**Background**

Builders of small machines such as conveyors, winders and test rigs need to know how far, how fast and which way a shaft turns. They need a small incremental rotary encoder that mounts on a bracket, is driven through a flexible coupling and is wired straight to a counter or controller. We expect to sell 50,000 a year.

**Goals**

- 600 pulses a turn on two channels, 90 electrical degrees apart within 45, and one index pulse a turn, at up to 6,000 r/min.
- Stray fields of 2 mT from motors and brakes must not shift the count by a pulse.
- Starting torque at most 1.5 mN m; rotor inertia at most 3 g cm².
- A fitter can find the index position by eye, without power.

**Constraints**

- Bracket: 20 h8 centring spigot, 5 mm long; three M3 screws, equally spaced on a 30 mm circle, entering up to 6 mm.
- Coupling: 6 g6 shaft, standing 15 mm beyond the spigot, with a flat at its end 10 mm long and 5.5 mm across.
- Shaft load: 30 N radial, 10 mm beyond the spigot, and 20 N axial either way.
- At most 45 mm across, cable and its outlet aside. A panel stands 45 mm behind the mounting face; the cable must fit in front of it too.
- At most 80 g without cable.
- Supply 5 to 24 V DC, at most 80 mA; a reversed supply does no harm. The controllers' inputs have their own pull-up resistors; each output must sink 30 mA.
- Fixed cable with free wires, at least 1 m long. A 30 N pull on it must not reach the connections.
- 0 to 60 °C, dusty and dry: IP50.

The maker is a sensor firm with machine, press and electronics shops. Its regular suppliers cover castings, forgings, mouldings, sintered parts, extrusions, springs, optics, bearings and cable.

## Design

**What 600 pulses ask for**

One pulse is 0.6° of shaft. At 6,000 r/min the channels run at 6,000 / 60 × 600 = 60 kHz. The shaft also carries 30 N on an overhang, so the encoder needs real bearings, and whatever reads the angle must not notice the load.

A magnet on the shaft's tail, read by a chip, would be the shortest layout. But 2 mT of stray field across a 40 mT magnet turns the measured direction by atan(2/40) = 2.9°, almost five pulses. Light is indifferent to the field, so I read a lined disc optically.

**Lines 0.063 mm wide**

The disc is 27 mm across with its track at 12 mm radius. A period there is 2π × 12 / 600 = 0.126 mm, half line and half space. An etched steel disc would be tougher, but even if the 45 mm limit allowed a 14.5 mm track radius, its slots would be 0.076 mm wide, narrower than 0.1 mm sheet is thick. I buy chrome on glass, 0.7 mm thick.

A single slit passes little light, so a fixed glass mask puts eight slits over each of four cells. The cells are A, B and their inverses, a quarter period apart. Comparing each cell with its inverse cancels slow changes in the lamp. A fifth window reads one index mark on an inner track.

An infrared LED shines through mask and disc onto a five-cell detector. If its beam spreads by 3° each way, a gap of 0.12 mm blurs an edge by 0.12 × 2 × tan 3° = 0.013 mm, a fifth of a line. At 0.6 mm the blur would be a whole line. The two chrome faces therefore look at each other across 0.12 mm.

**Setting a gap smaller than the tolerances**

A fixed shoulder for the disc's hub would be simplest. But body, shaft, hub and mask each add a length to the chain; at 0.04 mm each they can add up to 0.16 mm, and the disc would rub. Instead the hub slides 0.3 mm each way on a 5 mm seat. A gauge on its disc face rests on a 0.12 mm shim on the mask while an M3 set screw is tightened on a flat.

Hub bore and seat differ by 0.01 mm over 5.4 mm of contact, so the disc's rim can wobble by 0.01 / 5.4 × 13.5 = 0.025 mm each way. If the gap is set at the high point, half a turn brings the rim 0.05 mm nearer. Warming by 40 K lengthens the aluminium body more than the steel shaft, by about 17 mm × 11 × 10⁻⁶ × 40 = 0.0075 mm. The gap can fall to 0.12 − 0.05 − 0.0075 = 0.06 mm.

**Two bearings and a spring**

Two shielded 696 bearings, 6 × 15 × 5 mm, sit 13 mm apart between centres, the front one inside the spigot. The 30 N acts 12.5 mm ahead of it, so the rear bearing takes 30 × 12.5 / 13 = 29 N and the front one 59 N. With both bearings behind the mounting face, the lever would be 17.5 mm, the front load 70 N and the body 5 mm longer, 44 of the 45 mm allowed.

A wave spring stands on a land in the bore and pushes the rear outer ring rearward. Squeezed from 5.2 to 2.3 mm at 9.6 N/mm it gives 28 N, above the 20 N pull. The same force seats the front bearing on the land, so end play is gone. Push also goes into that land and moves the disc away from the mask.

The shaft is hardened 420 stainless steel. Its highest bending stress is in the 5.7 mm relief groove at the collar, under the front bearing's rear end: 326 N mm / 18.2 mm³ = 18 MPa. Even five times that, for the groove's sharp corners, is low for this steel in a turning shaft.

**One casting as the datum**

Bearings, lamp and mask must agree with each other, so one A380 body holds them all. At 50,000 a year a die-casting die pays. It wants draft, here 1 to 2° on tube, tower, posts and pockets, and about 0.5 mm of stock on turned faces. Mounting face, spigot and both bearing seats are turned in one chucking. The lamp seat and the mask's rebate are then milled together. Because the mask alone sets the phase, small play of board and detector does not matter.

Three posts carry the 35 mm FR4 board above the disc. A notch in the flange rim marks the index: the pulse comes when the shaft's flat faces it.

**Getting the cable out**

A rear outlet like the one I use, standing 6 mm out, would reach 45 mm and leave the cable no room to bend. The 5 mm cable therefore leaves sideways, 31 mm behind the mounting face.

The cover is a moulded ABS case with a 1.7 mm wall and 0.5° draft. Two ribs and two screw bosses on its end wall form a cradle. A stamped brass saddle squeezes the jacket by 0.4 mm against them, and the ribs sink in another 0.4 mm. A moulded rubber bush closes the hole. The case fits over an 8.5 mm high spigot, and three countersunk M2 screws hold it. A die-cut polyester label goes on last.

**The circuit**

Inputs with pull-ups need only open-collector outputs. The supply passes a series diode against reversal and a regulator. At an estimated 20 mA and 24 V the regulator sheds at most 19 V × 20 mA = 0.38 W. The model doesn't show these parts yet.

**Order of assembly**

1. Press the front bearing up to the shaft's collar, add its circlip, and bond the bearing into the body from the front.
2. From behind add spring, rear bearing and circlip, then LED and mask.
3. Set the hub on the shim, lay on the disc, centre its track under a microscope and cure the glue.
4. Clamp the cable in the case and solder its cores and the detector to the loose board; 65 mm of core lets the case lie beside the work.
5. Screw the board down, solder the LED's leads from above, trim the signals, close the case and label it.
6. Coil the cable and tie it twice.

**Check against the brief**

- **Pulses and index:** met, 600 lines and one mark.
- **Phase and speed:** to be tested. I estimate 80 to 100° with the mask 0.06 mm out of place.
- **Stray field:** met, the reading is optical.
- **Starting torque:** to be tested. Preload alone gives about 0.0015 × 28 N × 3 mm × 2 = 0.25 mN m, before grease.
- **Inertia:** met, about 2.1 g cm²: disc 0.9, shaft 0.5, hub 0.4, rings and clips 0.3.
- **Index by eye:** met, flat to notch, until the coupling covers the flat.
- **Bracket and coupling:** met, with a 19.98 mm spigot, M3 threads 7 mm deep and a 5.99 mm shaft end.
- **Shaft loads:** to be tested. The shaft's stress is low and the preload exceeds the pull, but bearing life and the disc's gap under radial and axial load together are still open.
- **Size:** met, 40.1 mm across the label and 39 mm behind the face. The bush reaches 25.7 mm from the axis. The cable's far side is 31 + 2.5 = 33.5 mm behind the face, in front of the panel.
- **Mass:** met, 67 g.
- **Supply, reversal and outputs:** to be tested, above all at 5 V, where diode and regulator take their share. The lowest voltage that the circuit can work on must be worked out first.
- **Cable:** length met, about 1.5 m; the 30 N pull is to be tested.
- **Temperature and IP50:** to be tested.

Some weak spots remain. Preload and push act away from the shaft's collar, so the press fit holds the inner rings; if it slips, they move 0.1 mm before the circlips stop them. Its grip at the least interference, 0.001 mm, has yet to be calculated against 28 + 20 = 48 N. A pull above the preload can take up an estimated 0.08 mm of bearing play, which is more than the 0.06 mm that may be left, so the disc can strike the mask. Bearings with less play must be chosen before release. Gears and belts need a bearing of their own. The trimmers are reached only with the case off, and the board comes out only after the LED is unsoldered.

design.py (build123d, millimetres) builds the pieces and their assembly, and ends with product, the parts list, where each made piece names the folder of its shop programs. Its other words: bodies: what moves as one, the first standing still; joins: how the copies of a body hold; joints: a tree, each at 0 in the pose drawn; flexible: thin and springy; order: each copy with the way it comes from, and how far; show: about six seconds of the product at work; stands: false if it is held, hung or bolted down; mounted: what a wall, door or bench holds; in_place: wound, tied or threaded where it sits; yearly: how many are made in a year; spec: the ratings, loads, sizes and flows of such a product; harnesses: wires and cables with their ends, holds and runs, cut to length; tolerances: datums, sizes and fits that matter, by piece.

FILE: design.py
"""Optical incremental rotary encoder: 600 pulses a turn on A and B, index Z, 5 to 24 V, open collector."""
from math import cos, radians, sin, tan

from build123d import *


# The encoder's own frame: z runs rearward from the mounting face, angles count from the read head on +x.
FLANGE_D, FLANGE_T, LENGTH = 40, 2, 39
BOSS_D, BOSS_H = 19.98, 5  # centring boss, in the middle of 20 h8
EDGE = 0.3  # chamfer of turned edges
MOUNT_R, MOUNT_ANGLE, MOUNT_SINK = 15, 180, 3.6  # three holes ISO M3; the index notch lies beside the first
MOUNT_THREAD, MOUNT_DRILL = 7, 8.5
NOTCH_W, NOTCH_R = 1.5, 19.6
SPIGOT_D, DECK_Z, FLOOR_Z = 36.3, 10.5, 2.5
TUBE_R, POCKET_R, WEB_W = 9.6, 15, 6
TOWER_R, TOWER_L, TOWER_W, PIN_PITCH = 12, 8.2, 11, 8  # the tower holds lamp and mask
STOCK = 0.5  # on the casting's machined faces
POST_R, POST_T, POST_THREAD, POST_DRILL = 15.9, 4.2, 5, 6.2  # ISO M2

SHAFT_D, SHAFT_OUT, FLAT_L, FLAT_DEPTH = 6, 15, 10, 0.5
END_D = 5.99  # 6 g6: the front bearing slides over it
BEARING_D, BEARING_W = 15, 5  # ISO 15 size 696, shielded
JOURNAL_D, BORE_D = 6.004, 15.02  # k5 and G7: the front outer ring is bonded, the rear one slides
COLLAR_D, COLLAR_L = 7.6, 8  # both inner rings are pressed up to it
CLIP_T, GROOVE_DEPTH, GROOVE_W = 0.7, 0.15, 0.8  # DIN 471 6 x 0.7; the same groove relieves the ground shoulders
LAND_D, LAND_L = 12, 5.7  # in the bore, between front bearing and wave spring
WAVE_H, WAVE_T = COLLAR_L - LAND_L, 0.25  # 28 N: more than the rated pull
HUB_D, HUB_L, HUB_BORE, HUB_SEAT_D = 13, 5.2, 5, 4.99
HUB_TRAVEL = 0.3  # each way along its seat, to set the mask gap
PILOT_D, PILOT_H = 7.8, 1  # leaves play to centre the disc by its track
SET_SCREW_AT, SET_SCREW_L, SET_FLAT_L, GLUE_D, GLUE_GAP = 2.5, 4, 3 + 2 * HUB_TRAVEL, 11.5, 0.1

DISC_D, DISC_BORE, DISC_T, DISC_Z = 27, 8, 0.7, 20
LINES, TRACK_R, TRACK_W, INDEX_R, INDEX_L = 600, 12, 2.2, 10.1, 1.1
CHROME = 0.01  # the film that the lines are etched in
MASK_L, MASK_W, MASK_T, MASK_GAP = 6, 8, 0.5, 0.12  # the gap with the bearings preloaded
SLITS, SLIT_L, SLIT_ROW = 8, 0.7, 0.6  # over each cell
REBATE_W, REBATE_DEPTH, REBATE_RELIEF = 8.03, 0.3, 4  # the mask's seat
HEAD_R = 11.5  # axis of LED, mask and detector
DETECTOR_SIDE, DETECTOR_H, DETECTOR_PITCH, DETECTOR_ROWS = 5.6, 1.8, 1.27, 7.2
LED_D, LED_H, LED_Z, LED_SEAT_D, LED_REACH, LED_PITCH = 5, 7, 12, 5.1, 4, 2.54
BOARD_D, BOARD_T, BOARD_Z, BOARD_SLOT = 35, 1.2, 23, 2.2
PADS_X, PADS_Y, PADS_PITCH, CORE_L = -1, 12.2, 2.2, 65  # the cable's five cores reach out of the open case

WALL, DRAFT, CORNER = 1.7, 0.5, 1.6  # the case
CABLE_ANGLE, CABLE_Z, CABLE_D = 15, 31, 5  # one of the three case screws lies in line with the cable
CASE_SCREW_Z, CASE_SCREW_HEAD, CASE_SCREW_L, CASE_SINK = 5, 3.8, 5, 4.4  # ISO 7046 M2 in an ISO 15065 countersink
CASE_HOLE, CASE_THREAD, CASE_DRILL = 2.2, 4.2, 5.2
BUSH_D, BUSH_L = 7.6, 6
BUSH_HOLE, BUSH_IN, BUSH_BORE = 6.6, 4, 4.8  # the bore seals on the jacket
ANCHOR_R, ANCHOR_SPAN, ANCHOR_BITE, JACKET_IN = 12, 14, 0.4, 8.5  # saddle and cradle each sink so far into the jacket
ANCHOR_T, ANCHOR_W, ANCHOR_HOLE, ANCHOR_CROWN, ANCHOR_FLANK, ANCHOR_BEND = 1, 5.5, 2.4, 1.4, 1, 60
CRADLE_BOSS, CRADLE_HOLE, CRADLE_DEPTH, CRADLE_RIB, CRADLE_PITCH = 4.6, 1.8, 6.3, 1, 2.8
LABEL_Z, LABEL_W, LABEL_ARC, LABEL_T = 8.5, 27, 216, 0.1
COIL_X, COIL_Y, COIL_R, COIL_TURNS, LAY_R = -18, 3, 32, 4, 4.4  # the cable as shipped; its turns twist round each other
TIE_ANGLES, TIE_D = (60, 229), 1.3

TIE_R = LAY_R + (CABLE_D + TIE_D) / 2 - 0.15  # drawn tight into the jackets
TIP_Z = -BOSS_H - SHAFT_OUT
TUBE_Z = COLLAR_L + BEARING_W
HUB_Z = DISC_Z - HUB_L
STEP_Z = HUB_Z - HUB_TRAVEL
SET_SCREW_Z = HUB_Z + SET_SCREW_AT
TAIL_Z = DISC_Z + PILOT_H
PERIOD = 360 / LINES
MASK_Z = DISC_Z - MASK_GAP - MASK_T
TOWER_Z = MASK_Z + REBATE_DEPTH
DETECTOR_Z = BOARD_Z - DETECTOR_H
LEAD_END_Z = BOARD_Z + BOARD_T + 0.8
ANCHOR_RISE = 3 * ANCHOR_T * (1 - cos(radians(ANCHOR_BEND))) + ANCHOR_FLANK * sin(radians(ANCHOR_BEND))
ANCHOR_Z = CABLE_Z - CABLE_D / 2 + ANCHOR_BITE + ANCHOR_RISE
GROOVES = [(SHAFT_D, -BOSS_H - GROOVE_W), (SHAFT_D, -GROOVE_W), (SHAFT_D, COLLAR_L), (SHAFT_D, TUBE_Z),
           (HUB_BORE, STEP_Z)]  # the diameter that each is cut in, and its front flank
LED_PADS = [(HEAD_R + LED_REACH, side * LED_PITCH / 2) for side in (-1, 1)], 0.9  # places by pin, drill
DETECTOR_PADS = [(HEAD_R - side * (k - 1.5) * DETECTOR_PITCH, side * DETECTOR_ROWS / 2) for side in (-1, 1) for k in range(4)], 0.7
CABLE_PADS = [(PADS_X + (k - 2) * PADS_PITCH, PADS_Y) for k in range(5)], 0.9

LEAN, ROLL, FACE_HEIGHT, FLAT_ANGLE = 22, 240, 32.4, 145
POSE = Pos(0, 0, FACE_HEIGHT) * Rot(0, -90 - LEAN, ROLL)
ON_BASE = (Align.CENTER, Align.CENTER, Align.MIN)


def case_r(z):
    return FLANGE_D / 2 - (z - FLANGE_T) * tan(radians(DRAFT))


def radial(angle, r, z):
    """A place whose z points away from the shaft and whose y runs along it."""
    return Rot(0, 0, angle) * Plane.YZ.offset(r).location * Pos(0, z, 0)


def make_casting():
    """The body as it leaves the die, which parts at the pockets' floor."""
    bore, boss, rim, spigot = BEARING_D / 2 - STOCK, BOSS_D / 2 + STOCK, FLANGE_D / 2 + STOCK, SPIGOT_D / 2 + STOCK
    nose, land = -BOSS_H - STOCK, LAND_D / 2 - STOCK
    with BuildPart() as casting:
        with BuildSketch(Plane.XZ) as section:
            Polygon((0, nose), (boss - 0.15, nose), (boss, -STOCK), (rim - 0.1, -STOCK), (rim, FLOOR_Z),
                    (spigot + 0.1, FLOOR_Z), (spigot - 0.15, DECK_Z), (0, DECK_Z), align=None)
            fillet(section.vertices().sort_by_distance((boss, -STOCK))[0], 0.8)
        revolve(axis=Axis.Z)
        with BuildSketch(Plane.XY.offset(DECK_Z)):  # bearing tube
            Circle(TUBE_R)
        extrude(amount=TUBE_Z - DECK_Z, taper=2)
        with BuildSketch(Plane.XY.offset(DECK_Z)), Locations((TOWER_R, 0)):  # lamp tower
            RectangleRounded(TOWER_L, TOWER_W, 1.2)
        extrude(amount=TOWER_Z + STOCK - DECK_Z, taper=1.5)
        roots = casting.edges().filter_by_position(Axis.Z, DECK_Z - 0.01, TUBE_Z - 0.5)
        fillet(roots.filter_by(lambda e: e.length < 2 * SPIGOT_D), 0.5)
        with BuildSketch(Plane.XY.offset(TOWER_Z + STOCK).reverse()):
            SlotCenterPoint((HEAD_R + LED_REACH, 0), (HEAD_R, 0), LED_SEAT_D - STOCK)
        extrude(amount=TOWER_Z - LED_Z, taper=2, mode=Mode.SUBTRACT)
        with BuildSketch(Plane.XY.offset(DECK_Z)):  # posts for the board
            with PolarLocations(POST_R, 3, MOUNT_ANGLE):
                SlotOverall(WEB_W - 0.4, POST_T, rotation=90)
        extrude(amount=BOARD_Z + STOCK - DECK_Z, taper=1)
        with BuildSketch(Plane((0, 0, DECK_Z), x_dir=(1, 0, 0), z_dir=(0, 0, -1))) as pockets:
            Circle(POCKET_R)
            Circle(TUBE_R + 0.6, mode=Mode.SUBTRACT)
            with PolarLocations(MOUNT_R, 3, MOUNT_ANGLE):
                Rectangle(MOUNT_R, WEB_W, mode=Mode.SUBTRACT)
            add(pockets.faces().sort_by(Axis.X)[-1], mode=Mode.SUBTRACT)  # none under the tower
            fillet(pockets.vertices(), 1.5)
        extrude(amount=DECK_Z - FLOOR_Z, taper=2, mode=Mode.SUBTRACT)
        with Locations((HEAD_R, 0, FLOOR_Z)), GridLocations(0, PIN_PITCH, 1, 3):  # pins core out the tower's foot
            Cone(1.6, 2, TUBE_Z - FLOOR_Z, align=ON_BASE, mode=Mode.SUBTRACT)
        floors = casting.edges().filter_by_position(Axis.Z, FLOOR_Z - 0.01, FLOOR_Z + 0.01)
        fillet(floors.filter_by(lambda e: (e @ 0).length < SPIGOT_D / 2), 0.8)
        with BuildSketch(Plane.XZ):  # the bore, cored from both ends, with a lead-in for the rear bearing
            Polygon((0, nose), (bore + 0.2, nose), (bore, -STOCK), (land + 0.2, -STOCK), (land, FLOOR_Z),
                    (land + 0.2, LAND_L + STOCK), (bore, LAND_L + STOCK), (bore + 0.25, TUBE_Z - 0.6),
                    (bore + 0.85, TUBE_Z), (0, TUBE_Z), align=None)
        revolve(axis=Axis.Z, mode=Mode.SUBTRACT)
    return casting.part


def make_body():
    casting = make_casting()
    bore, boss, rim, spigot = BORE_D / 2, BOSS_D / 2, FLANGE_D / 2, SPIGOT_D / 2
    with BuildPart() as body:
        add(casting)
        with BuildSketch(Plane.XZ) as turned:
            Polygon((bore, -BOSS_H), (boss, -BOSS_H), (boss, 0), (rim, 0), (rim, FLANGE_T), (spigot, FLANGE_T), (spigot, BOARD_Z),
                    (bore, BOARD_Z), (bore, LAND_L), (LAND_D / 2, LAND_L), (LAND_D / 2, 0), (bore, 0), align=None)
            chamfer(turned.vertices().group_by(Axis.Y)[0] + [turned.vertices().sort_by_distance((rim, 0))[0]], EDGE)
        revolve(axis=Axis.Z, mode=Mode.INTERSECT)
        with PolarLocations(MOUNT_R, 3, MOUNT_ANGLE), Locations(Rot(180, 0, 0)):
            CounterSinkHole(1.5, MOUNT_SINK / 2, MOUNT_THREAD, 90)
            Hole(1.25, MOUNT_DRILL)
        with Locations((0, 0, BOARD_Z)), PolarLocations(POST_R, 3, MOUNT_ANGLE):
            CounterBoreHole(0.8, 1, POST_THREAD, POST_DRILL)
        with Locations(*[radial(CABLE_ANGLE + 120 * k, spigot, CASE_SCREW_Z) for k in range(3)]):
            CounterBoreHole(0.8, 1, CASE_THREAD, CASE_DRILL)
        with BuildSketch(Plane.XY.offset(LED_Z)):  # the lamp's seat, whose open side keys it
            SlotCenterPoint((HEAD_R + LED_REACH, 0), (HEAD_R, 0), LED_SEAT_D)
        extrude(amount=TOWER_Z - LED_Z, mode=Mode.SUBTRACT)
        with Locations((TOWER_R, 0, TOWER_Z)):
            Box(TOWER_L, TOWER_W, 1, align=ON_BASE, mode=Mode.SUBTRACT)
        with BuildSketch(Plane.XY.offset(MASK_Z)):  # the mask lies between two cheeks, against the outer shoulder
            with Locations((HEAD_R + MASK_L / 2, 0)):
                Rectangle(TOWER_L, REBATE_W, align=(Align.MAX, Align.CENTER))
                Rectangle(REBATE_RELIEF, TOWER_W, align=(Align.MAX, Align.CENTER))
        extrude(amount=REBATE_DEPTH, mode=Mode.SUBTRACT)
        with BuildSketch(Plane.XY.rotated((0, 0, MOUNT_ANGLE))):  # index notch
            SlotCenterPoint((rim + 1, 0), (NOTCH_R, 0), NOTCH_W)
        extrude(amount=FLANGE_T, mode=Mode.SUBTRACT)
    return body.part


def make_shaft():
    steps = ((END_D, TIP_Z, -BOSS_H), (JOURNAL_D, -BOSS_H, STEP_Z), (COLLAR_D, 0, COLLAR_L), (HUB_SEAT_D, STEP_Z, TAIL_Z))
    with BuildPart() as shaft:
        for d, front, rear in steps:
            with Locations((0, 0, front)):
                Cylinder(d / 2, rear - front, align=ON_BASE)
        ends = shaft.edges().filter_by(GeomType.CIRCLE).sort_by(Axis.Z)
        chamfer([ends[0], ends[-1]], EDGE)
        with BuildSketch(Plane.XZ):
            with Locations(*[(d / 2 - GROOVE_DEPTH, z) for d, z in GROOVES]):
                Rectangle(1, GROOVE_W, align=Align.MIN)
        revolve(axis=Axis.Z, mode=Mode.SUBTRACT)
        for d, z, length in ((SHAFT_D, TIP_Z + FLAT_L / 2, FLAT_L), (HUB_BORE, SET_SCREW_Z, SET_FLAT_L)):  # flats for coupling and hub
            with Locations((d / 2, 0, z)):
                Box(2 * FLAT_DEPTH, d, length, mode=Mode.SUBTRACT)
    return shaft.part


def make_hub():
    """The disc lies on the outer land; the dished middle holds the glue."""
    bore, rim, pilot = HUB_BORE / 2, HUB_D / 2, PILOT_D / 2
    with BuildPart() as hub:
        with BuildSketch(Plane.XZ) as section:
            Polygon((bore, 0), (rim, 0), (rim, HUB_L), (GLUE_D / 2, HUB_L), (pilot, HUB_L - GLUE_GAP),
                    (pilot, HUB_L + PILOT_H), (bore, HUB_L + PILOT_H), align=None)
            chamfer(section.vertices().sort_by_distance((pilot, HUB_L + PILOT_H))[0], EDGE)
        revolve(axis=Axis.Z)
        with Locations(radial(0, 0, SET_SCREW_AT)):  # ISO M3
            Cylinder(1.5, HUB_D, align=ON_BASE, mode=Mode.SUBTRACT)
    return hub.part


def make_board():
    with BuildPart() as board:
        with BuildSketch():
            Circle(BOARD_D / 2)
            with PolarLocations(POST_R + 2, 3, MOUNT_ANGLE):  # three radial slots centre it on its screws
                SlotCenterToCenter(4, BOARD_SLOT, mode=Mode.SUBTRACT)
            for places, drill in (LED_PADS, DETECTOR_PADS, CABLE_PADS):
                with Locations(*places):
                    Circle(drill / 2, mode=Mode.SUBTRACT)
        extrude(amount=BOARD_T)
    return board.part


def case_form(wall=0, corner=CORNER):
    with BuildPart() as form:
        with Locations((0, 0, FLANGE_T)):
            Cone(case_r(FLANGE_T) - wall, case_r(LENGTH - wall) - wall, LENGTH - FLANGE_T - wall, align=ON_BASE)
        fillet(form.edges().sort_by(Axis.Z)[-1], corner)
    return form.part


def case_room():
    """The room in the case. On its end wall stands the cable's cradle: two notched ribs between two screw bosses."""
    form, height = case_form(WALL, CORNER / 2), LENGTH - WALL - ANCHOR_Z
    lean = height * tan(radians(DRAFT))
    with BuildPart() as cradle:
        with BuildSketch(Plane.XZ), GridLocations(CRADLE_PITCH, 0, 2, 1):
            Trapezoid(CRADLE_RIB + 2 * lean, height, 90 + DRAFT, align=(Align.CENTER, Align.MIN))
        extrude(amount=ANCHOR_SPAN / 2, both=True)
        with Locations((0, 0, CABLE_Z - ANCHOR_BITE - ANCHOR_Z)):
            Cylinder(CABLE_D / 2, ANCHOR_W, rotation=(0, 90, 0), mode=Mode.SUBTRACT)
        with GridLocations(0, ANCHOR_SPAN, 1, 2):
            Cone(CRADLE_BOSS / 2, CRADLE_BOSS / 2 + lean, height, align=ON_BASE)
    with BuildPart() as room:
        add(form)
        with Locations((ANCHOR_R, 0, ANCHOR_Z)):
            add(cradle, mode=Mode.SUBTRACT)
            with GridLocations(0, ANCHOR_SPAN, 1, 2):
                Cone(CRADLE_HOLE / 2, CRADLE_HOLE / 2 - lean, CRADLE_DEPTH, align=ON_BASE)
        end_wall = room.faces().filter_by(Axis.Z).filter_by_position(Axis.Z, LENGTH - WALL - 0.01, LENGTH - WALL + 0.01)
        fillet(end_wall.edges().filter_by(lambda e: e.length < FLANGE_D), WALL / 4)
    return room.part


def make_case():
    """The cable hole looks along x."""
    outside, room = case_form(), case_room()
    with BuildPart() as case:
        add(outside)
        add(room, mode=Mode.SUBTRACT)
        with Locations(radial(0, case_r(CABLE_Z), CABLE_Z)):
            Hole(BUSH_HOLE / 2, 3)
        with PolarLocations(0, 3), Locations(radial(0, case_r(CASE_SCREW_Z), CASE_SCREW_Z)):
            CounterSinkHole(CASE_HOLE / 2, CASE_SINK / 2, 3, 90)
    return case.part


def make_label():
    with BuildPart() as label:
        with BuildSketch(Plane.XZ):
            with Locations((case_r(LABEL_Z), LABEL_Z)):  # rolled to one radius over the case's draft
                Rectangle(LABEL_T, LABEL_W, align=Align.MIN)
        revolve(axis=Axis.Z, revolution_arc=LABEL_ARC)
    return label.part


def make_bush():
    """z = 0 is the outside of the case; the cone is pushed through the wall."""
    r = BUSH_D / 2
    with BuildPart() as bush:
        with BuildSketch(Plane.XZ) as section:
            Polygon((0, -BUSH_IN), (BUSH_HOLE / 2 - 0.1, -BUSH_IN), (r, -WALL - 1), (r, BUSH_L), (0, BUSH_L), align=None)
            fillet(section.vertices().sort_by_distance((r, BUSH_L))[0], 0.5)
        revolve(axis=Axis.Z)
        with BuildSketch(Plane.XZ):  # the groove follows the curved wall
            with Locations((0, -case_r(CABLE_Z))):
                Circle(case_r(CABLE_Z))
                Circle(case_r(CABLE_Z) - WALL, mode=Mode.SUBTRACT)
        extrude(amount=BUSH_D, both=True, mode=Mode.SUBTRACT)
        Cylinder(BUSH_HOLE / 2 + 0.15, 2 * WALL + 2)  # the neck, squeezed in the hole
        Hole(BUSH_BORE / 2)
    return bush.part


def make_anchor():
    """A saddle across the cable, bent to a radius of its thickness. Its feet are screwed hard down on the cradle's bosses."""
    with BuildPart() as anchor:
        with BuildSketch(Plane.YZ):
            with BuildLine():
                crown = PolarLine((0, ANCHOR_RISE + ANCHOR_T / 2), ANCHOR_CROWN / 2, 0)
                shoulder = JernArc(crown @ 1, crown % 1, 1.5 * ANCHOR_T, -ANCHOR_BEND)
                flank = PolarLine(shoulder @ 1, ANCHOR_FLANK, -ANCHOR_BEND)
                heel = JernArc(flank @ 1, flank % 1, 1.5 * ANCHOR_T, ANCHOR_BEND)
                PolarLine(heel @ 1, ANCHOR_SPAN / 2, 0)
            trace(line_width=ANCHOR_T)
            mirror(about=Plane.YZ)
        extrude(amount=ANCHOR_W, both=True)
        with BuildSketch():
            RectangleRounded(ANCHOR_W, ANCHOR_SPAN + ANCHOR_W, ANCHOR_T)
            with GridLocations(0, ANCHOR_SPAN, 1, 2):
                Circle(ANCHOR_HOLE / 2, mode=Mode.SUBTRACT)
        extrude(amount=CABLE_D, both=True, mode=Mode.INTERSECT)
    return anchor.part


# Bought parts

def pitch(r):
    return r * radians(PERIOD)


def make_disc():
    """Chrome side toward hub and mask. The index mark, one period wide, is read when the shaft's flat faces the notch."""
    with BuildPart() as disc:
        Cylinder(DISC_D / 2, DISC_T, align=ON_BASE)
        Hole(DISC_BORE / 2)
        with PolarLocations(INDEX_R, 1, -MOUNT_ANGLE):
            Box(INDEX_L, pitch(INDEX_R), CHROME, align=ON_BASE, mode=Mode.SUBTRACT)
        with PolarLocations(TRACK_R, LINES):
            Box(TRACK_W, pitch(TRACK_R) / 2, CHROME, align=ON_BASE, mode=Mode.SUBTRACT)
    return disc.part


def make_mask():
    """Chrome side up. Cells A, B, not-A and not-B lie a quarter period apart, inverses on the diagonals; the index is in step with A."""
    cells = ((-SLIT_ROW, -10), (SLIT_ROW, -9.75), (SLIT_ROW, 2.5), (-SLIT_ROW, 2.75))  # row, first slit in periods
    with BuildPart() as mask:
        with Locations((HEAD_R, 0)):
            Box(MASK_L, MASK_W, MASK_T, align=ON_BASE)
        with BuildSketch(Plane.XY.offset(MASK_T)):
            for row, first in cells:
                with PolarLocations(TRACK_R + row, SLITS, first * PERIOD, SLITS * PERIOD):
                    Rectangle(SLIT_L, pitch(TRACK_R) / 2)
            with Locations((INDEX_R, 0)):
                Rectangle(SLIT_L, pitch(INDEX_R))
        extrude(amount=-CHROME, mode=Mode.SUBTRACT)
    return mask.part


def make_inner_ring():
    with BuildPart() as ring:
        Cylinder(4.1, BEARING_W, align=ON_BASE)
        Hole(SHAFT_D / 2)
    return ring.part


def make_outer_ring():
    with BuildPart() as ring:
        with BuildSketch(Plane.XZ) as section:
            Polygon((4.2, 0), (BEARING_D / 2, 0), (BEARING_D / 2, BEARING_W), (4.2, BEARING_W), align=None)
            chamfer(section.vertices().group_by(Axis.X)[-1], 0.2)
            with Locations((0, 0), (0, BEARING_W)):  # sunk shields with rolled rims
                Rectangle(13.2, 0.6, mode=Mode.SUBTRACT)
                with Locations((6.4, 0)):
                    Rectangle(0.4, 1.2, mode=Mode.SUBTRACT)
        revolve(axis=Axis.Z)
    return ring.part


def make_circlip():
    inner = SHAFT_D / 2 - GROOVE_DEPTH
    with BuildPart() as clip:
        with BuildSketch() as flat:
            with Locations((-0.25, 0)):
                Circle(inner + 1.05)
            Rectangle(7, 6.3, align=(Align.MIN, Align.CENTER))
            Circle(inner + 2.7, mode=Mode.INTERSECT)
            Circle(inner, mode=Mode.SUBTRACT)
            Rectangle(7, 1.5, align=(Align.MIN, Align.CENTER), mode=Mode.SUBTRACT)
            fillet(flat.vertices().filter_by(lambda v: v.X > 4), 0.6)
            with Locations((3.9, 1.95), (3.9, -1.95)):
                Circle(0.6, mode=Mode.SUBTRACT)
        extrude(amount=CLIP_T)
    return clip.part


def make_wave_spring():
    """Three turns of flat wire with two and a half waves each, crest on crest."""
    levels = (0, 1, 0, 1, 0, 1.5, 1, 2, 1, 2, 1.5, 3, 2, 3, 2, 3)  # of troughs and crests, in thirds of the height
    peaks = [level * WAVE_H / 3 - k % 2 * (WAVE_T + 0.01) for k, level in enumerate(levels)]
    heights = [(a + b + (a - b) * cos(radians(phase))) / 2 for a, b in zip(peaks, peaks[1:]) for phase in range(0, 180, 30)]
    rims = [Edge.make_spline([Vector(r, 0, z).rotate(Axis.Z, 12 * k) for k, z in enumerate(heights + peaks[-1:])]) for r in (5.8, 7.3)]
    with BuildPart() as spring:
        extrude(Face.make_surface_from_curves(*rims), amount=WAVE_T, dir=(0, 0, 1))
    return spring.part


def make_led():
    """Its leads leave a lug at the side and rise past the disc's rim into the board."""
    with BuildPart() as led:
        Cylinder(LED_D / 2, LED_H, align=ON_BASE)
        fillet(led.edges().sort_by(Axis.Z)[-1], 2.4)
        Box(3.4, LED_D, 3, align=(Align.MIN, Align.CENTER, Align.MIN))
        with Locations((LED_REACH, 0, 2)), GridLocations(0, LED_PITCH, 1, 2):
            Box(LED_REACH, 0.5, 0.5, align=(Align.MAX, Align.CENTER, Align.MIN))
            Box(0.5, 0.5, LEAD_END_Z - LED_Z - 2, align=ON_BASE)
    return led.part


def make_detector():
    with BuildPart() as detector:
        Box(DETECTOR_SIDE, DETECTOR_SIDE, DETECTOR_H, align=ON_BASE)
        with Locations((0, 0, 0.9)):
            with GridLocations(DETECTOR_PITCH, 0, 4, 1):
                Box(0.4, DETECTOR_ROWS, 0.25, align=ON_BASE)
            with GridLocations(DETECTOR_PITCH, DETECTOR_ROWS, 4, 2):
                Box(0.4, 0.25, LEAD_END_Z - DETECTOR_Z - 0.9, align=ON_BASE)
    return detector.part


def cross_screw(profile, top):
    with BuildPart() as screw:
        with BuildSketch(Plane.XZ):
            Polygon(*profile, (0, top), align=None)
        revolve(axis=Axis.Z)
        with BuildSketch(Plane.XZ, Plane.YZ):
            Polygon((-1, top), (-0.3, top - 1), (0.3, top - 1), (1, top), align=None)
        extrude(amount=0.25, both=True, mode=Mode.SUBTRACT)
    return screw.part


def make_case_screw():
    head, cone, tip = CASE_SCREW_HEAD / 2, CASE_SINK / 2, -CASE_SCREW_L
    return cross_screw([(0, tip), (0.8, tip), (1, tip + 0.2), (1, 1 - cone), (head, head - cone), (head, 0)], 0)


def make_anchor_screw():
    return cross_screw([(0, -6.5), (0.2, -6.5), (1.1, -4.7), (1.1, 0), (2.1, 0), (2.1, 1), (1.4, 1.8)], 1.8)


def make_board_screw():
    return cross_screw([(0, -5), (0.8, -5), (1, -4.8), (1, 0), (2, 0), (2, 0.8), (1.2, 1.6)], 1.6)


def make_set_screw():
    with BuildPart() as screw:
        Cylinder(1.5, SET_SCREW_L, align=(Align.CENTER, Align.CENTER, Align.MAX))
        chamfer(screw.edges().sort_by(Axis.Z)[0], 0.35)
        with BuildSketch():
            RegularPolygon(0.75, 6, major_radius=False)
        extrude(amount=-1.5, mode=Mode.SUBTRACT)
    return screw.part


def make_tie():
    """A loop round the coil, a short twist and two loose ends."""
    with BuildPart() as tie:
        Torus(TIE_R, TIE_D / 2)
        with Locations(radial(0, TIE_R - 0.3, 0)):
            Cylinder(1, 2.8, align=ON_BASE)
            with Locations(Pos(0, 0, 1.8) * Rot(90, -20, 0), Pos(0, 0, 1.9) * Rot(-90, 20, 0)):
                Cylinder(TIE_D / 2, 6, align=ON_BASE)
    return tie.part


def still(z, angle=0):
    return POSE * Pos(0, 0, z) * Rot(0, 0, angle)


def turning(z):
    return still(z, FLAT_ANGLE)


def point(place, z=0):
    return list((place * Pos(0, 0, z)).position)


def way(place, sign=1):
    return list(Plane(place).z_dir * sign)


def across_coil(angle):
    return Pos(COIL_X, COIL_Y, TIE_R + TIE_D / 2) * Rot(0, 0, angle) * Pos(COIL_R, 0, 0) * Rot(90, 0, 0)


def dressed(first, points, last):
    """A run that is led by hand on a smooth curve from one end or hold to the next."""
    start, end = ({**ENDS, **HOLDS}[name] for name in (first, last))
    arrival = end.get("along") or -Vector(end["out"])
    curve = Spline(*map(Vector, [start["at"], *points, end["at"]]), tangents=[Vector(start["along"]), Vector(arrival)])
    steps = round(curve.length / 9)
    return {"via": [first, round(curve.length), *[list(curve @ (k / steps)) for k in range(1, steps)], last], "dressed": True}


BUSH = POSE * radial(CABLE_ANGLE, case_r(CABLE_Z), CABLE_Z)
ANCHOR = still(ANCHOR_Z, CABLE_ANGLE) * Pos(ANCHOR_R, 0) * Rot(180, 0, 0)
GRIP = POSE * radial(CABLE_ANGLE, ANCHOR_R - CRADLE_PITCH / 2, CABLE_Z)  # between the saddle and the inner rib
SET_SCREW = POSE * radial(FLAT_ANGLE, HUB_BORE / 2 - FLAT_DEPTH + SET_SCREW_L, SET_SCREW_Z)
CASE_SCREWS = [POSE * radial(CABLE_ANGLE + 120 * k, case_r(CASE_SCREW_Z), CASE_SCREW_Z) for k in range(3)]
FRONT, REAR = way(POSE, -1), way(POSE)

CORES = {"VIN": "brown", "GND": "blue", "A": "black", "B": "white", "Z": "orange"}  # in the order of the board's pads
TAILS = {"VIN": [[47, -70, 2], [54, -39, 1]], "GND": [[45, -70, 4], [47, -32, 3]], "A": [[45, -70, 2], [50, -35, 1]],
         "B": [[42, -68, 4], [36, -29, 5]], "Z": [[43, -70, 2], [43, -31, 3]], "SCREEN": [[40, -72, 5], [17, -33, 7]]}
SLACK = [point(still(CABLE_Z, angle) * Pos(r, 0)) for angle, r in ((130, 12), (180, 12), (230, 12), (275, 8))]  # the cores, curled over the board
# The cable's way: a loose loop from the bush, the tied coil, and the free lead with its stripped cores.
LOOP = [point(BUSH), point(BUSH, BUSH_L), [-21, -37, 16], [-7, -43, 20], [9, -35, 22], [17, -17, 22], [15, 3, 21], [5, 21, 22],
        [-11, 34, 23], [-28, 37, 24], [-44, 30, 25], [-54, 15, 24], [-57, -5, 22], [-52, -27, 19], [-40, -44, 17],
        [-19, -53, 15], [4, -46, 15], [18, -26, 15], [17, -4, 16], [9, 15, 14]]
COIL = [point(across_coil(TIE_ANGLES[0] + a) * Rot(0, 0, 125 + a / (COIL_TURNS + 1)) * Pos(LAY_R, 0))
        for a in range(0, 360 * COIL_TURNS + 1, 30)]
LEAD = [[-25, 43, 11], [-51, 44, 7], [-76, 36, 3], [-93, 13, 3], [-95, -13, 3], [-83, -46, 3],
        [-59, -78, 3], [-34, -96, 3], [-3, -104, 3]]
ENDS = {"board": {"board": "Board-1", "ref": "J1"},
        "inside": {"by": "strip", "on": "Cable anchor-1", "at": point(GRIP, -JACKET_IN), "along": way(BUSH)},
        "outside": {"by": "strip", "at": [26, -99, 3], "along": [0.94, 0.34, 0]},
        **{net: {"by": "open", "at": tip, "out": list(Vector(middle) - Vector(tip))} for net, (middle, tip) in TAILS.items()}}
HOLDS = {"anchor": {"by": "Cable anchor-1", "at": point(GRIP), "along": way(BUSH)}}
HARNESS = {
    # The cable is clamped in the case, then soldered to the loose board; the case lies beside the work until it is shut.
    "name": "Cable", "after": "@reader", "ends": ENDS, "holds": HOLDS,
    "runs": [["board", CORE_L, *SLACK, "inside", JACKET_IN, "anchor"], dressed("anchor", LOOP + COIL + LEAD, "outside"),
             *[dressed("outside", [middle], net) for net, (middle, tip) in TAILS.items()]],  # without their bare tips
    "cables": [{"kind": "5x0.2 screened cable", "d": CABLE_D, "from": "inside", "to": "outside", "amps": 0.2}],
    "wires": [[net, *ends, f"0.2 mm2 {colour}", 0.2] for pin, (net, colour) in enumerate(CORES.items(), 1)
              for ends in ((f"board.{pin}", f"inside.{pin}"), (f"outside.{pin}", f"{net}.1"))]
    + [["SCREEN", "outside.6", "SCREEN.1", "0.2 mm2 grey"]]}

product = {
    "name": "Incremental rotary encoder",
    "yearly": 50000,
    "pieces": {
        "Body": {"folder": "body", "material": "aluminium A380", "finish": "aluminium"},
        "Shaft": {"folder": "shaft", "material": "stainless steel 420", "finish": "stainless steel"},
        "Hub": {"folder": "hub", "material": "aluminium 6061-T6", "finish": "aluminium"},
        "Board": {"folder": "board", "material": "FR4", "finish": "green plastic"},
        "Case": {"folder": "case", "material": "ABS", "finish": "black plastic"},
        "Label": {"folder": "label", "material": "PET", "finish": "#08080a plastic", "flexible": True},
        "Cable bush": {"folder": "bush", "material": "rubber NBR", "finish": "black rubber"},
        "Cable anchor": {"folder": "anchor", "material": "brass C260", "finish": "brass"},
        "Code disc": {"bought": "encoder disc, chrome on glass, 600 lines and index, 27 x 8 x 0.7", "material": "glass",
                      "finish": "chrome", "grams": 0.9},
        "Mask": {"bought": "encoder reticle, chrome on glass, for 600 lines and index, diced 6 x 8 x 0.5", "material": "glass",
                 "finish": "chrome", "grams": 0.06},
        "Bearing outer ring": {"bought": "BEARING 696", "finish": "steel"},
        "Bearing inner ring": {"bought": "BEARING 696", "finish": "steel"},
        "Circlip": {"bought": "shaft circlip DIN 471 6 x 0.7, groove 5.7 x 0.8", "material": "spring steel",
                    "finish": "bright steel", "grams": 0.14, "flexible": True},
        "Wave spring": {"bought": "three-turn wave spring for bore 15 and shaft 11, free height 5.2, 9.6 N/mm",
                        "material": "spring steel", "finish": "bright steel", "grams": 0.37, "flexible": True},
        "LED": {"bought": "infrared LED 850 nm 1.5 V 50 mA, 5 mm collimating lens, side leads", "finish": "clear", "grams": 0.3},
        "Photodetector": {"bought": "five-cell phototransistor array 5 V, clear 8-lead package", "finish": "clear", "grams": 0.15},
        "Twist tie": {"bought": "twist tie, plastic-coated wire 1.3", "finish": "#1555c8 plastic", "grams": 0.1, "flexible": True},
        "Set screw": {"bought": "ISO4026 M3x4"},
        "Board screw": {"bought": "ISO7045 M2x5"},
        "Anchor screw": {"bought": "TAPPING 2.2x6.5"},
        "Case screw": {"bought": "countersunk cross-recess screw ISO 7046 M2x5, with locking patch", "material": "steel",
                       "finish": "blackened steel", "grams": 0.15,
                       "threads": [{"male": True, "d": 2, "pitch": 0.4, "from": [0, 0, -1.2], "to": [0, 0, -CASE_SCREW_L]}]},
    },
    "bodies": {"housing": ["Body-1"],
               "rotor": ["Shaft-1", "Bearing inner ring-1", "Bearing inner ring-2", "Circlip-1", "Circlip-2", "Hub-1",
                         "Set screw-1", "Code disc-1"]},
    "joins": [["Bearing outer ring-1", "Body-1", "glue"], ["Bearing inner ring-1", "Shaft-1", "press"],
              ["Bearing inner ring-2", "Shaft-1", "press"], ["Circlip-1", "Shaft-1", "snap"], ["Circlip-2", "Shaft-1", "snap"],
              ["Code disc-1", "Hub-1", "glue"], ["LED-1", "Body-1", "glue"],
              ["LED-1", "Board-1", "solder"], ["Photodetector-1", "Board-1", "solder"], ["Mask-1", "Body-1", "glue"],
              ["Cable bush-1", "Case-1", "snap"], ["Label-1", "Case-1", "glue"],
              ["Set screw-1", "Hub-1", "glue"], *[[f"Board screw-{k}", "Body-1", "glue"] for k in (1, 2, 3)]],
    "joints": [{"name": "shaft", "type": "hinge", "on": "housing", "moves": "rotor", "at": point(POSE), "axis": REAR}],
    "order": [
        {"put": ["Body-1"]},
        {"group": "spindle", "steps": [
            {"put": ["Shaft-1"]},
            {"put": ["Bearing inner ring-1", "Bearing outer ring-1"], "from": FRONT, "travel": 25},
            {"put": ["Circlip-1"], "from": FRONT, "travel": 20}]},
        {"put": ["@spindle"], "from": FRONT, "travel": 35},
        {"put": ["Wave spring-1"], "from": REAR, "travel": 25},
        {"put": ["Bearing inner ring-2", "Bearing outer ring-2"], "from": REAR, "travel": 25},
        {"put": ["Circlip-2"], "from": REAR, "travel": 20},
        {"put": ["LED-1"], "from": REAR, "travel": 20},
        {"put": ["Mask-1"], "from": REAR, "travel": 10},  # seated dry and bonded at its edges
        # A flat gauge on the hub's disc face rests on a shim of MASK_GAP on the mask while the set screw is tightened, 0.3 N m.
        {"put": ["Hub-1"], "from": REAR, "travel": 15},
        {"put": ["Set screw-1"], "from": way(SET_SCREW), "travel": 20},
        # Under a microscope the index mark is set opposite the flat and the track is centred on the turning shaft; then the glue is cured.
        {"put": ["Code disc-1"], "from": REAR, "travel": 10},
        {"group": "cover", "steps": [
            {"put": ["Case-1"]},
            {"put": ["Cable bush-1"], "from": way(BUSH), "travel": 12},
            {"put": ["Cable anchor-1"], "from": FRONT, "travel": 40},
            {"put": ["Anchor screw-1", "Anchor screw-2"], "from": FRONT, "travel": 40}]},
        {"group": "reader", "steps": [{"put": ["Board-1"]}, {"put": ["Photodetector-1"], "from": FRONT, "travel": 10}]},
        {"put": ["@reader"], "from": REAR, "travel": 15},
        {"put": ["Board screw-1", "Board screw-2", "Board screw-3"], "from": REAR, "travel": 12},
        {"put": ["@cover"], "from": REAR, "travel": 40},  # once the lamp is soldered and the three trimmers are set and sealed
        *[{"put": [f"Case screw-{k + 1}"], "from": way(place), "travel": 8} for k, place in enumerate(CASE_SCREWS)],  # 0.04 N m
        {"put": ["Label-1"], "from": way(BUSH, -1), "travel": 35},
        {"put": ["Twist tie-1", "Twist tie-2"], "in_place": "tied"},
    ],
    "tolerances": {"Shaft": {"datums": [[COLLAR_D / 2 - EDGE, 0, 0], [JOURNAL_D / 2, 0, -BEARING_W / 2]],
                             "features": [{"at": [JOURNAL_D / 2, 0, z + BEARING_W / 2], "size": [-0.003, 0.002]}
                                          for z in (-BOSS_H, COLLAR_L)]}},  # 6 k5: its grip keeps the inner rings at the collar
    "harnesses": [HARNESS],
    "show": [{"move": {"shaft": 720}, "seconds": 4, "steady": True}, {"move": {"shaft": 360}, "seconds": 2}],
    "stands": False,
    "mounted": ["Body-1"],  # in use it is screwed to a bracket
    "spec": {"volts": 24, "watts": 1.9,  # rated 80 mA at most; it draws about 20
             "ip": 50, "pulses_a_turn": LINES, "rpm": 6000,
             "grams": 67, "size": [68, 72, 51],
             "mates": [["Body-1", "M3"], ["Body-1", "PCD 30"], ["Body-1", "spigot 20 x 5"], ["Shaft-1", "shaft 6 with flat"]],
             "loads": [{"on": "Shaft-1", "newtons": 30, "way": [0, 1, 0], "at": point(POSE, TIP_Z + FLAT_L / 2)},
                       *[{"on": "Shaft-1", "newtons": 20, "way": axial, "at": point(POSE, TIP_Z)} for axial in (REAR, FRONT)]]},
}

if __name__ == "__main__":
    inner_ring, outer_ring, circlip = make_inner_ring(), make_outer_ring(), make_circlip()
    board_screw, case_screw, anchor_screw, tie = make_board_screw(), make_case_screw(), make_anchor_screw(), make_tie()
    assembly = Compound(children=[
        POSE * make_body(),  # Body-1
        turning(0) * make_shaft(),  # Shaft-1
        *[still(z) * outer_ring for z in (-BOSS_H, COLLAR_L)],  # Bearing outer ring
        *[turning(z) * inner_ring for z in (-BOSS_H, COLLAR_L)],  # Bearing inner ring
        *[turning(z) * circlip for z in (-BOSS_H - CLIP_T, TUBE_Z)],  # Circlip
        still(LAND_L) * make_wave_spring(),  # Wave spring-1
        turning(HUB_Z) * make_hub(),  # Hub-1
        SET_SCREW * make_set_screw(),  # Set screw-1
        turning(DISC_Z) * make_disc(),  # Code disc-1
        still(LED_Z) * Pos(HEAD_R, 0) * make_led(),  # LED-1
        still(MASK_Z) * make_mask(),  # Mask-1
        still(DETECTOR_Z) * Pos(HEAD_R, 0) * make_detector(),
        still(BOARD_Z) * make_board(),  # Board-1
        *[still(BOARD_Z + BOARD_T) * place * board_screw for place in PolarLocations(POST_R, 3, MOUNT_ANGLE)],  # Board screw
        still(0, CABLE_ANGLE) * make_case(),  # Case-1
        *[place * case_screw for place in CASE_SCREWS],  # Case screw
        still(0, CABLE_ANGLE + 180 - LABEL_ARC / 2) * make_label(),  # Label-1
        BUSH * make_bush(),  # Cable bush-1
        ANCHOR * make_anchor(),  # Cable anchor-1
        *[ANCHOR * Pos(0, side * ANCHOR_SPAN / 2, ANCHOR_T) * anchor_screw for side in (-1, 1)],  # Anchor screw
        *[across_coil(angle) * Rot(0, 0, knot) * tie for angle, knot in zip(TIE_ANGLES, (-35, 20))],  # Twist tie
    ])
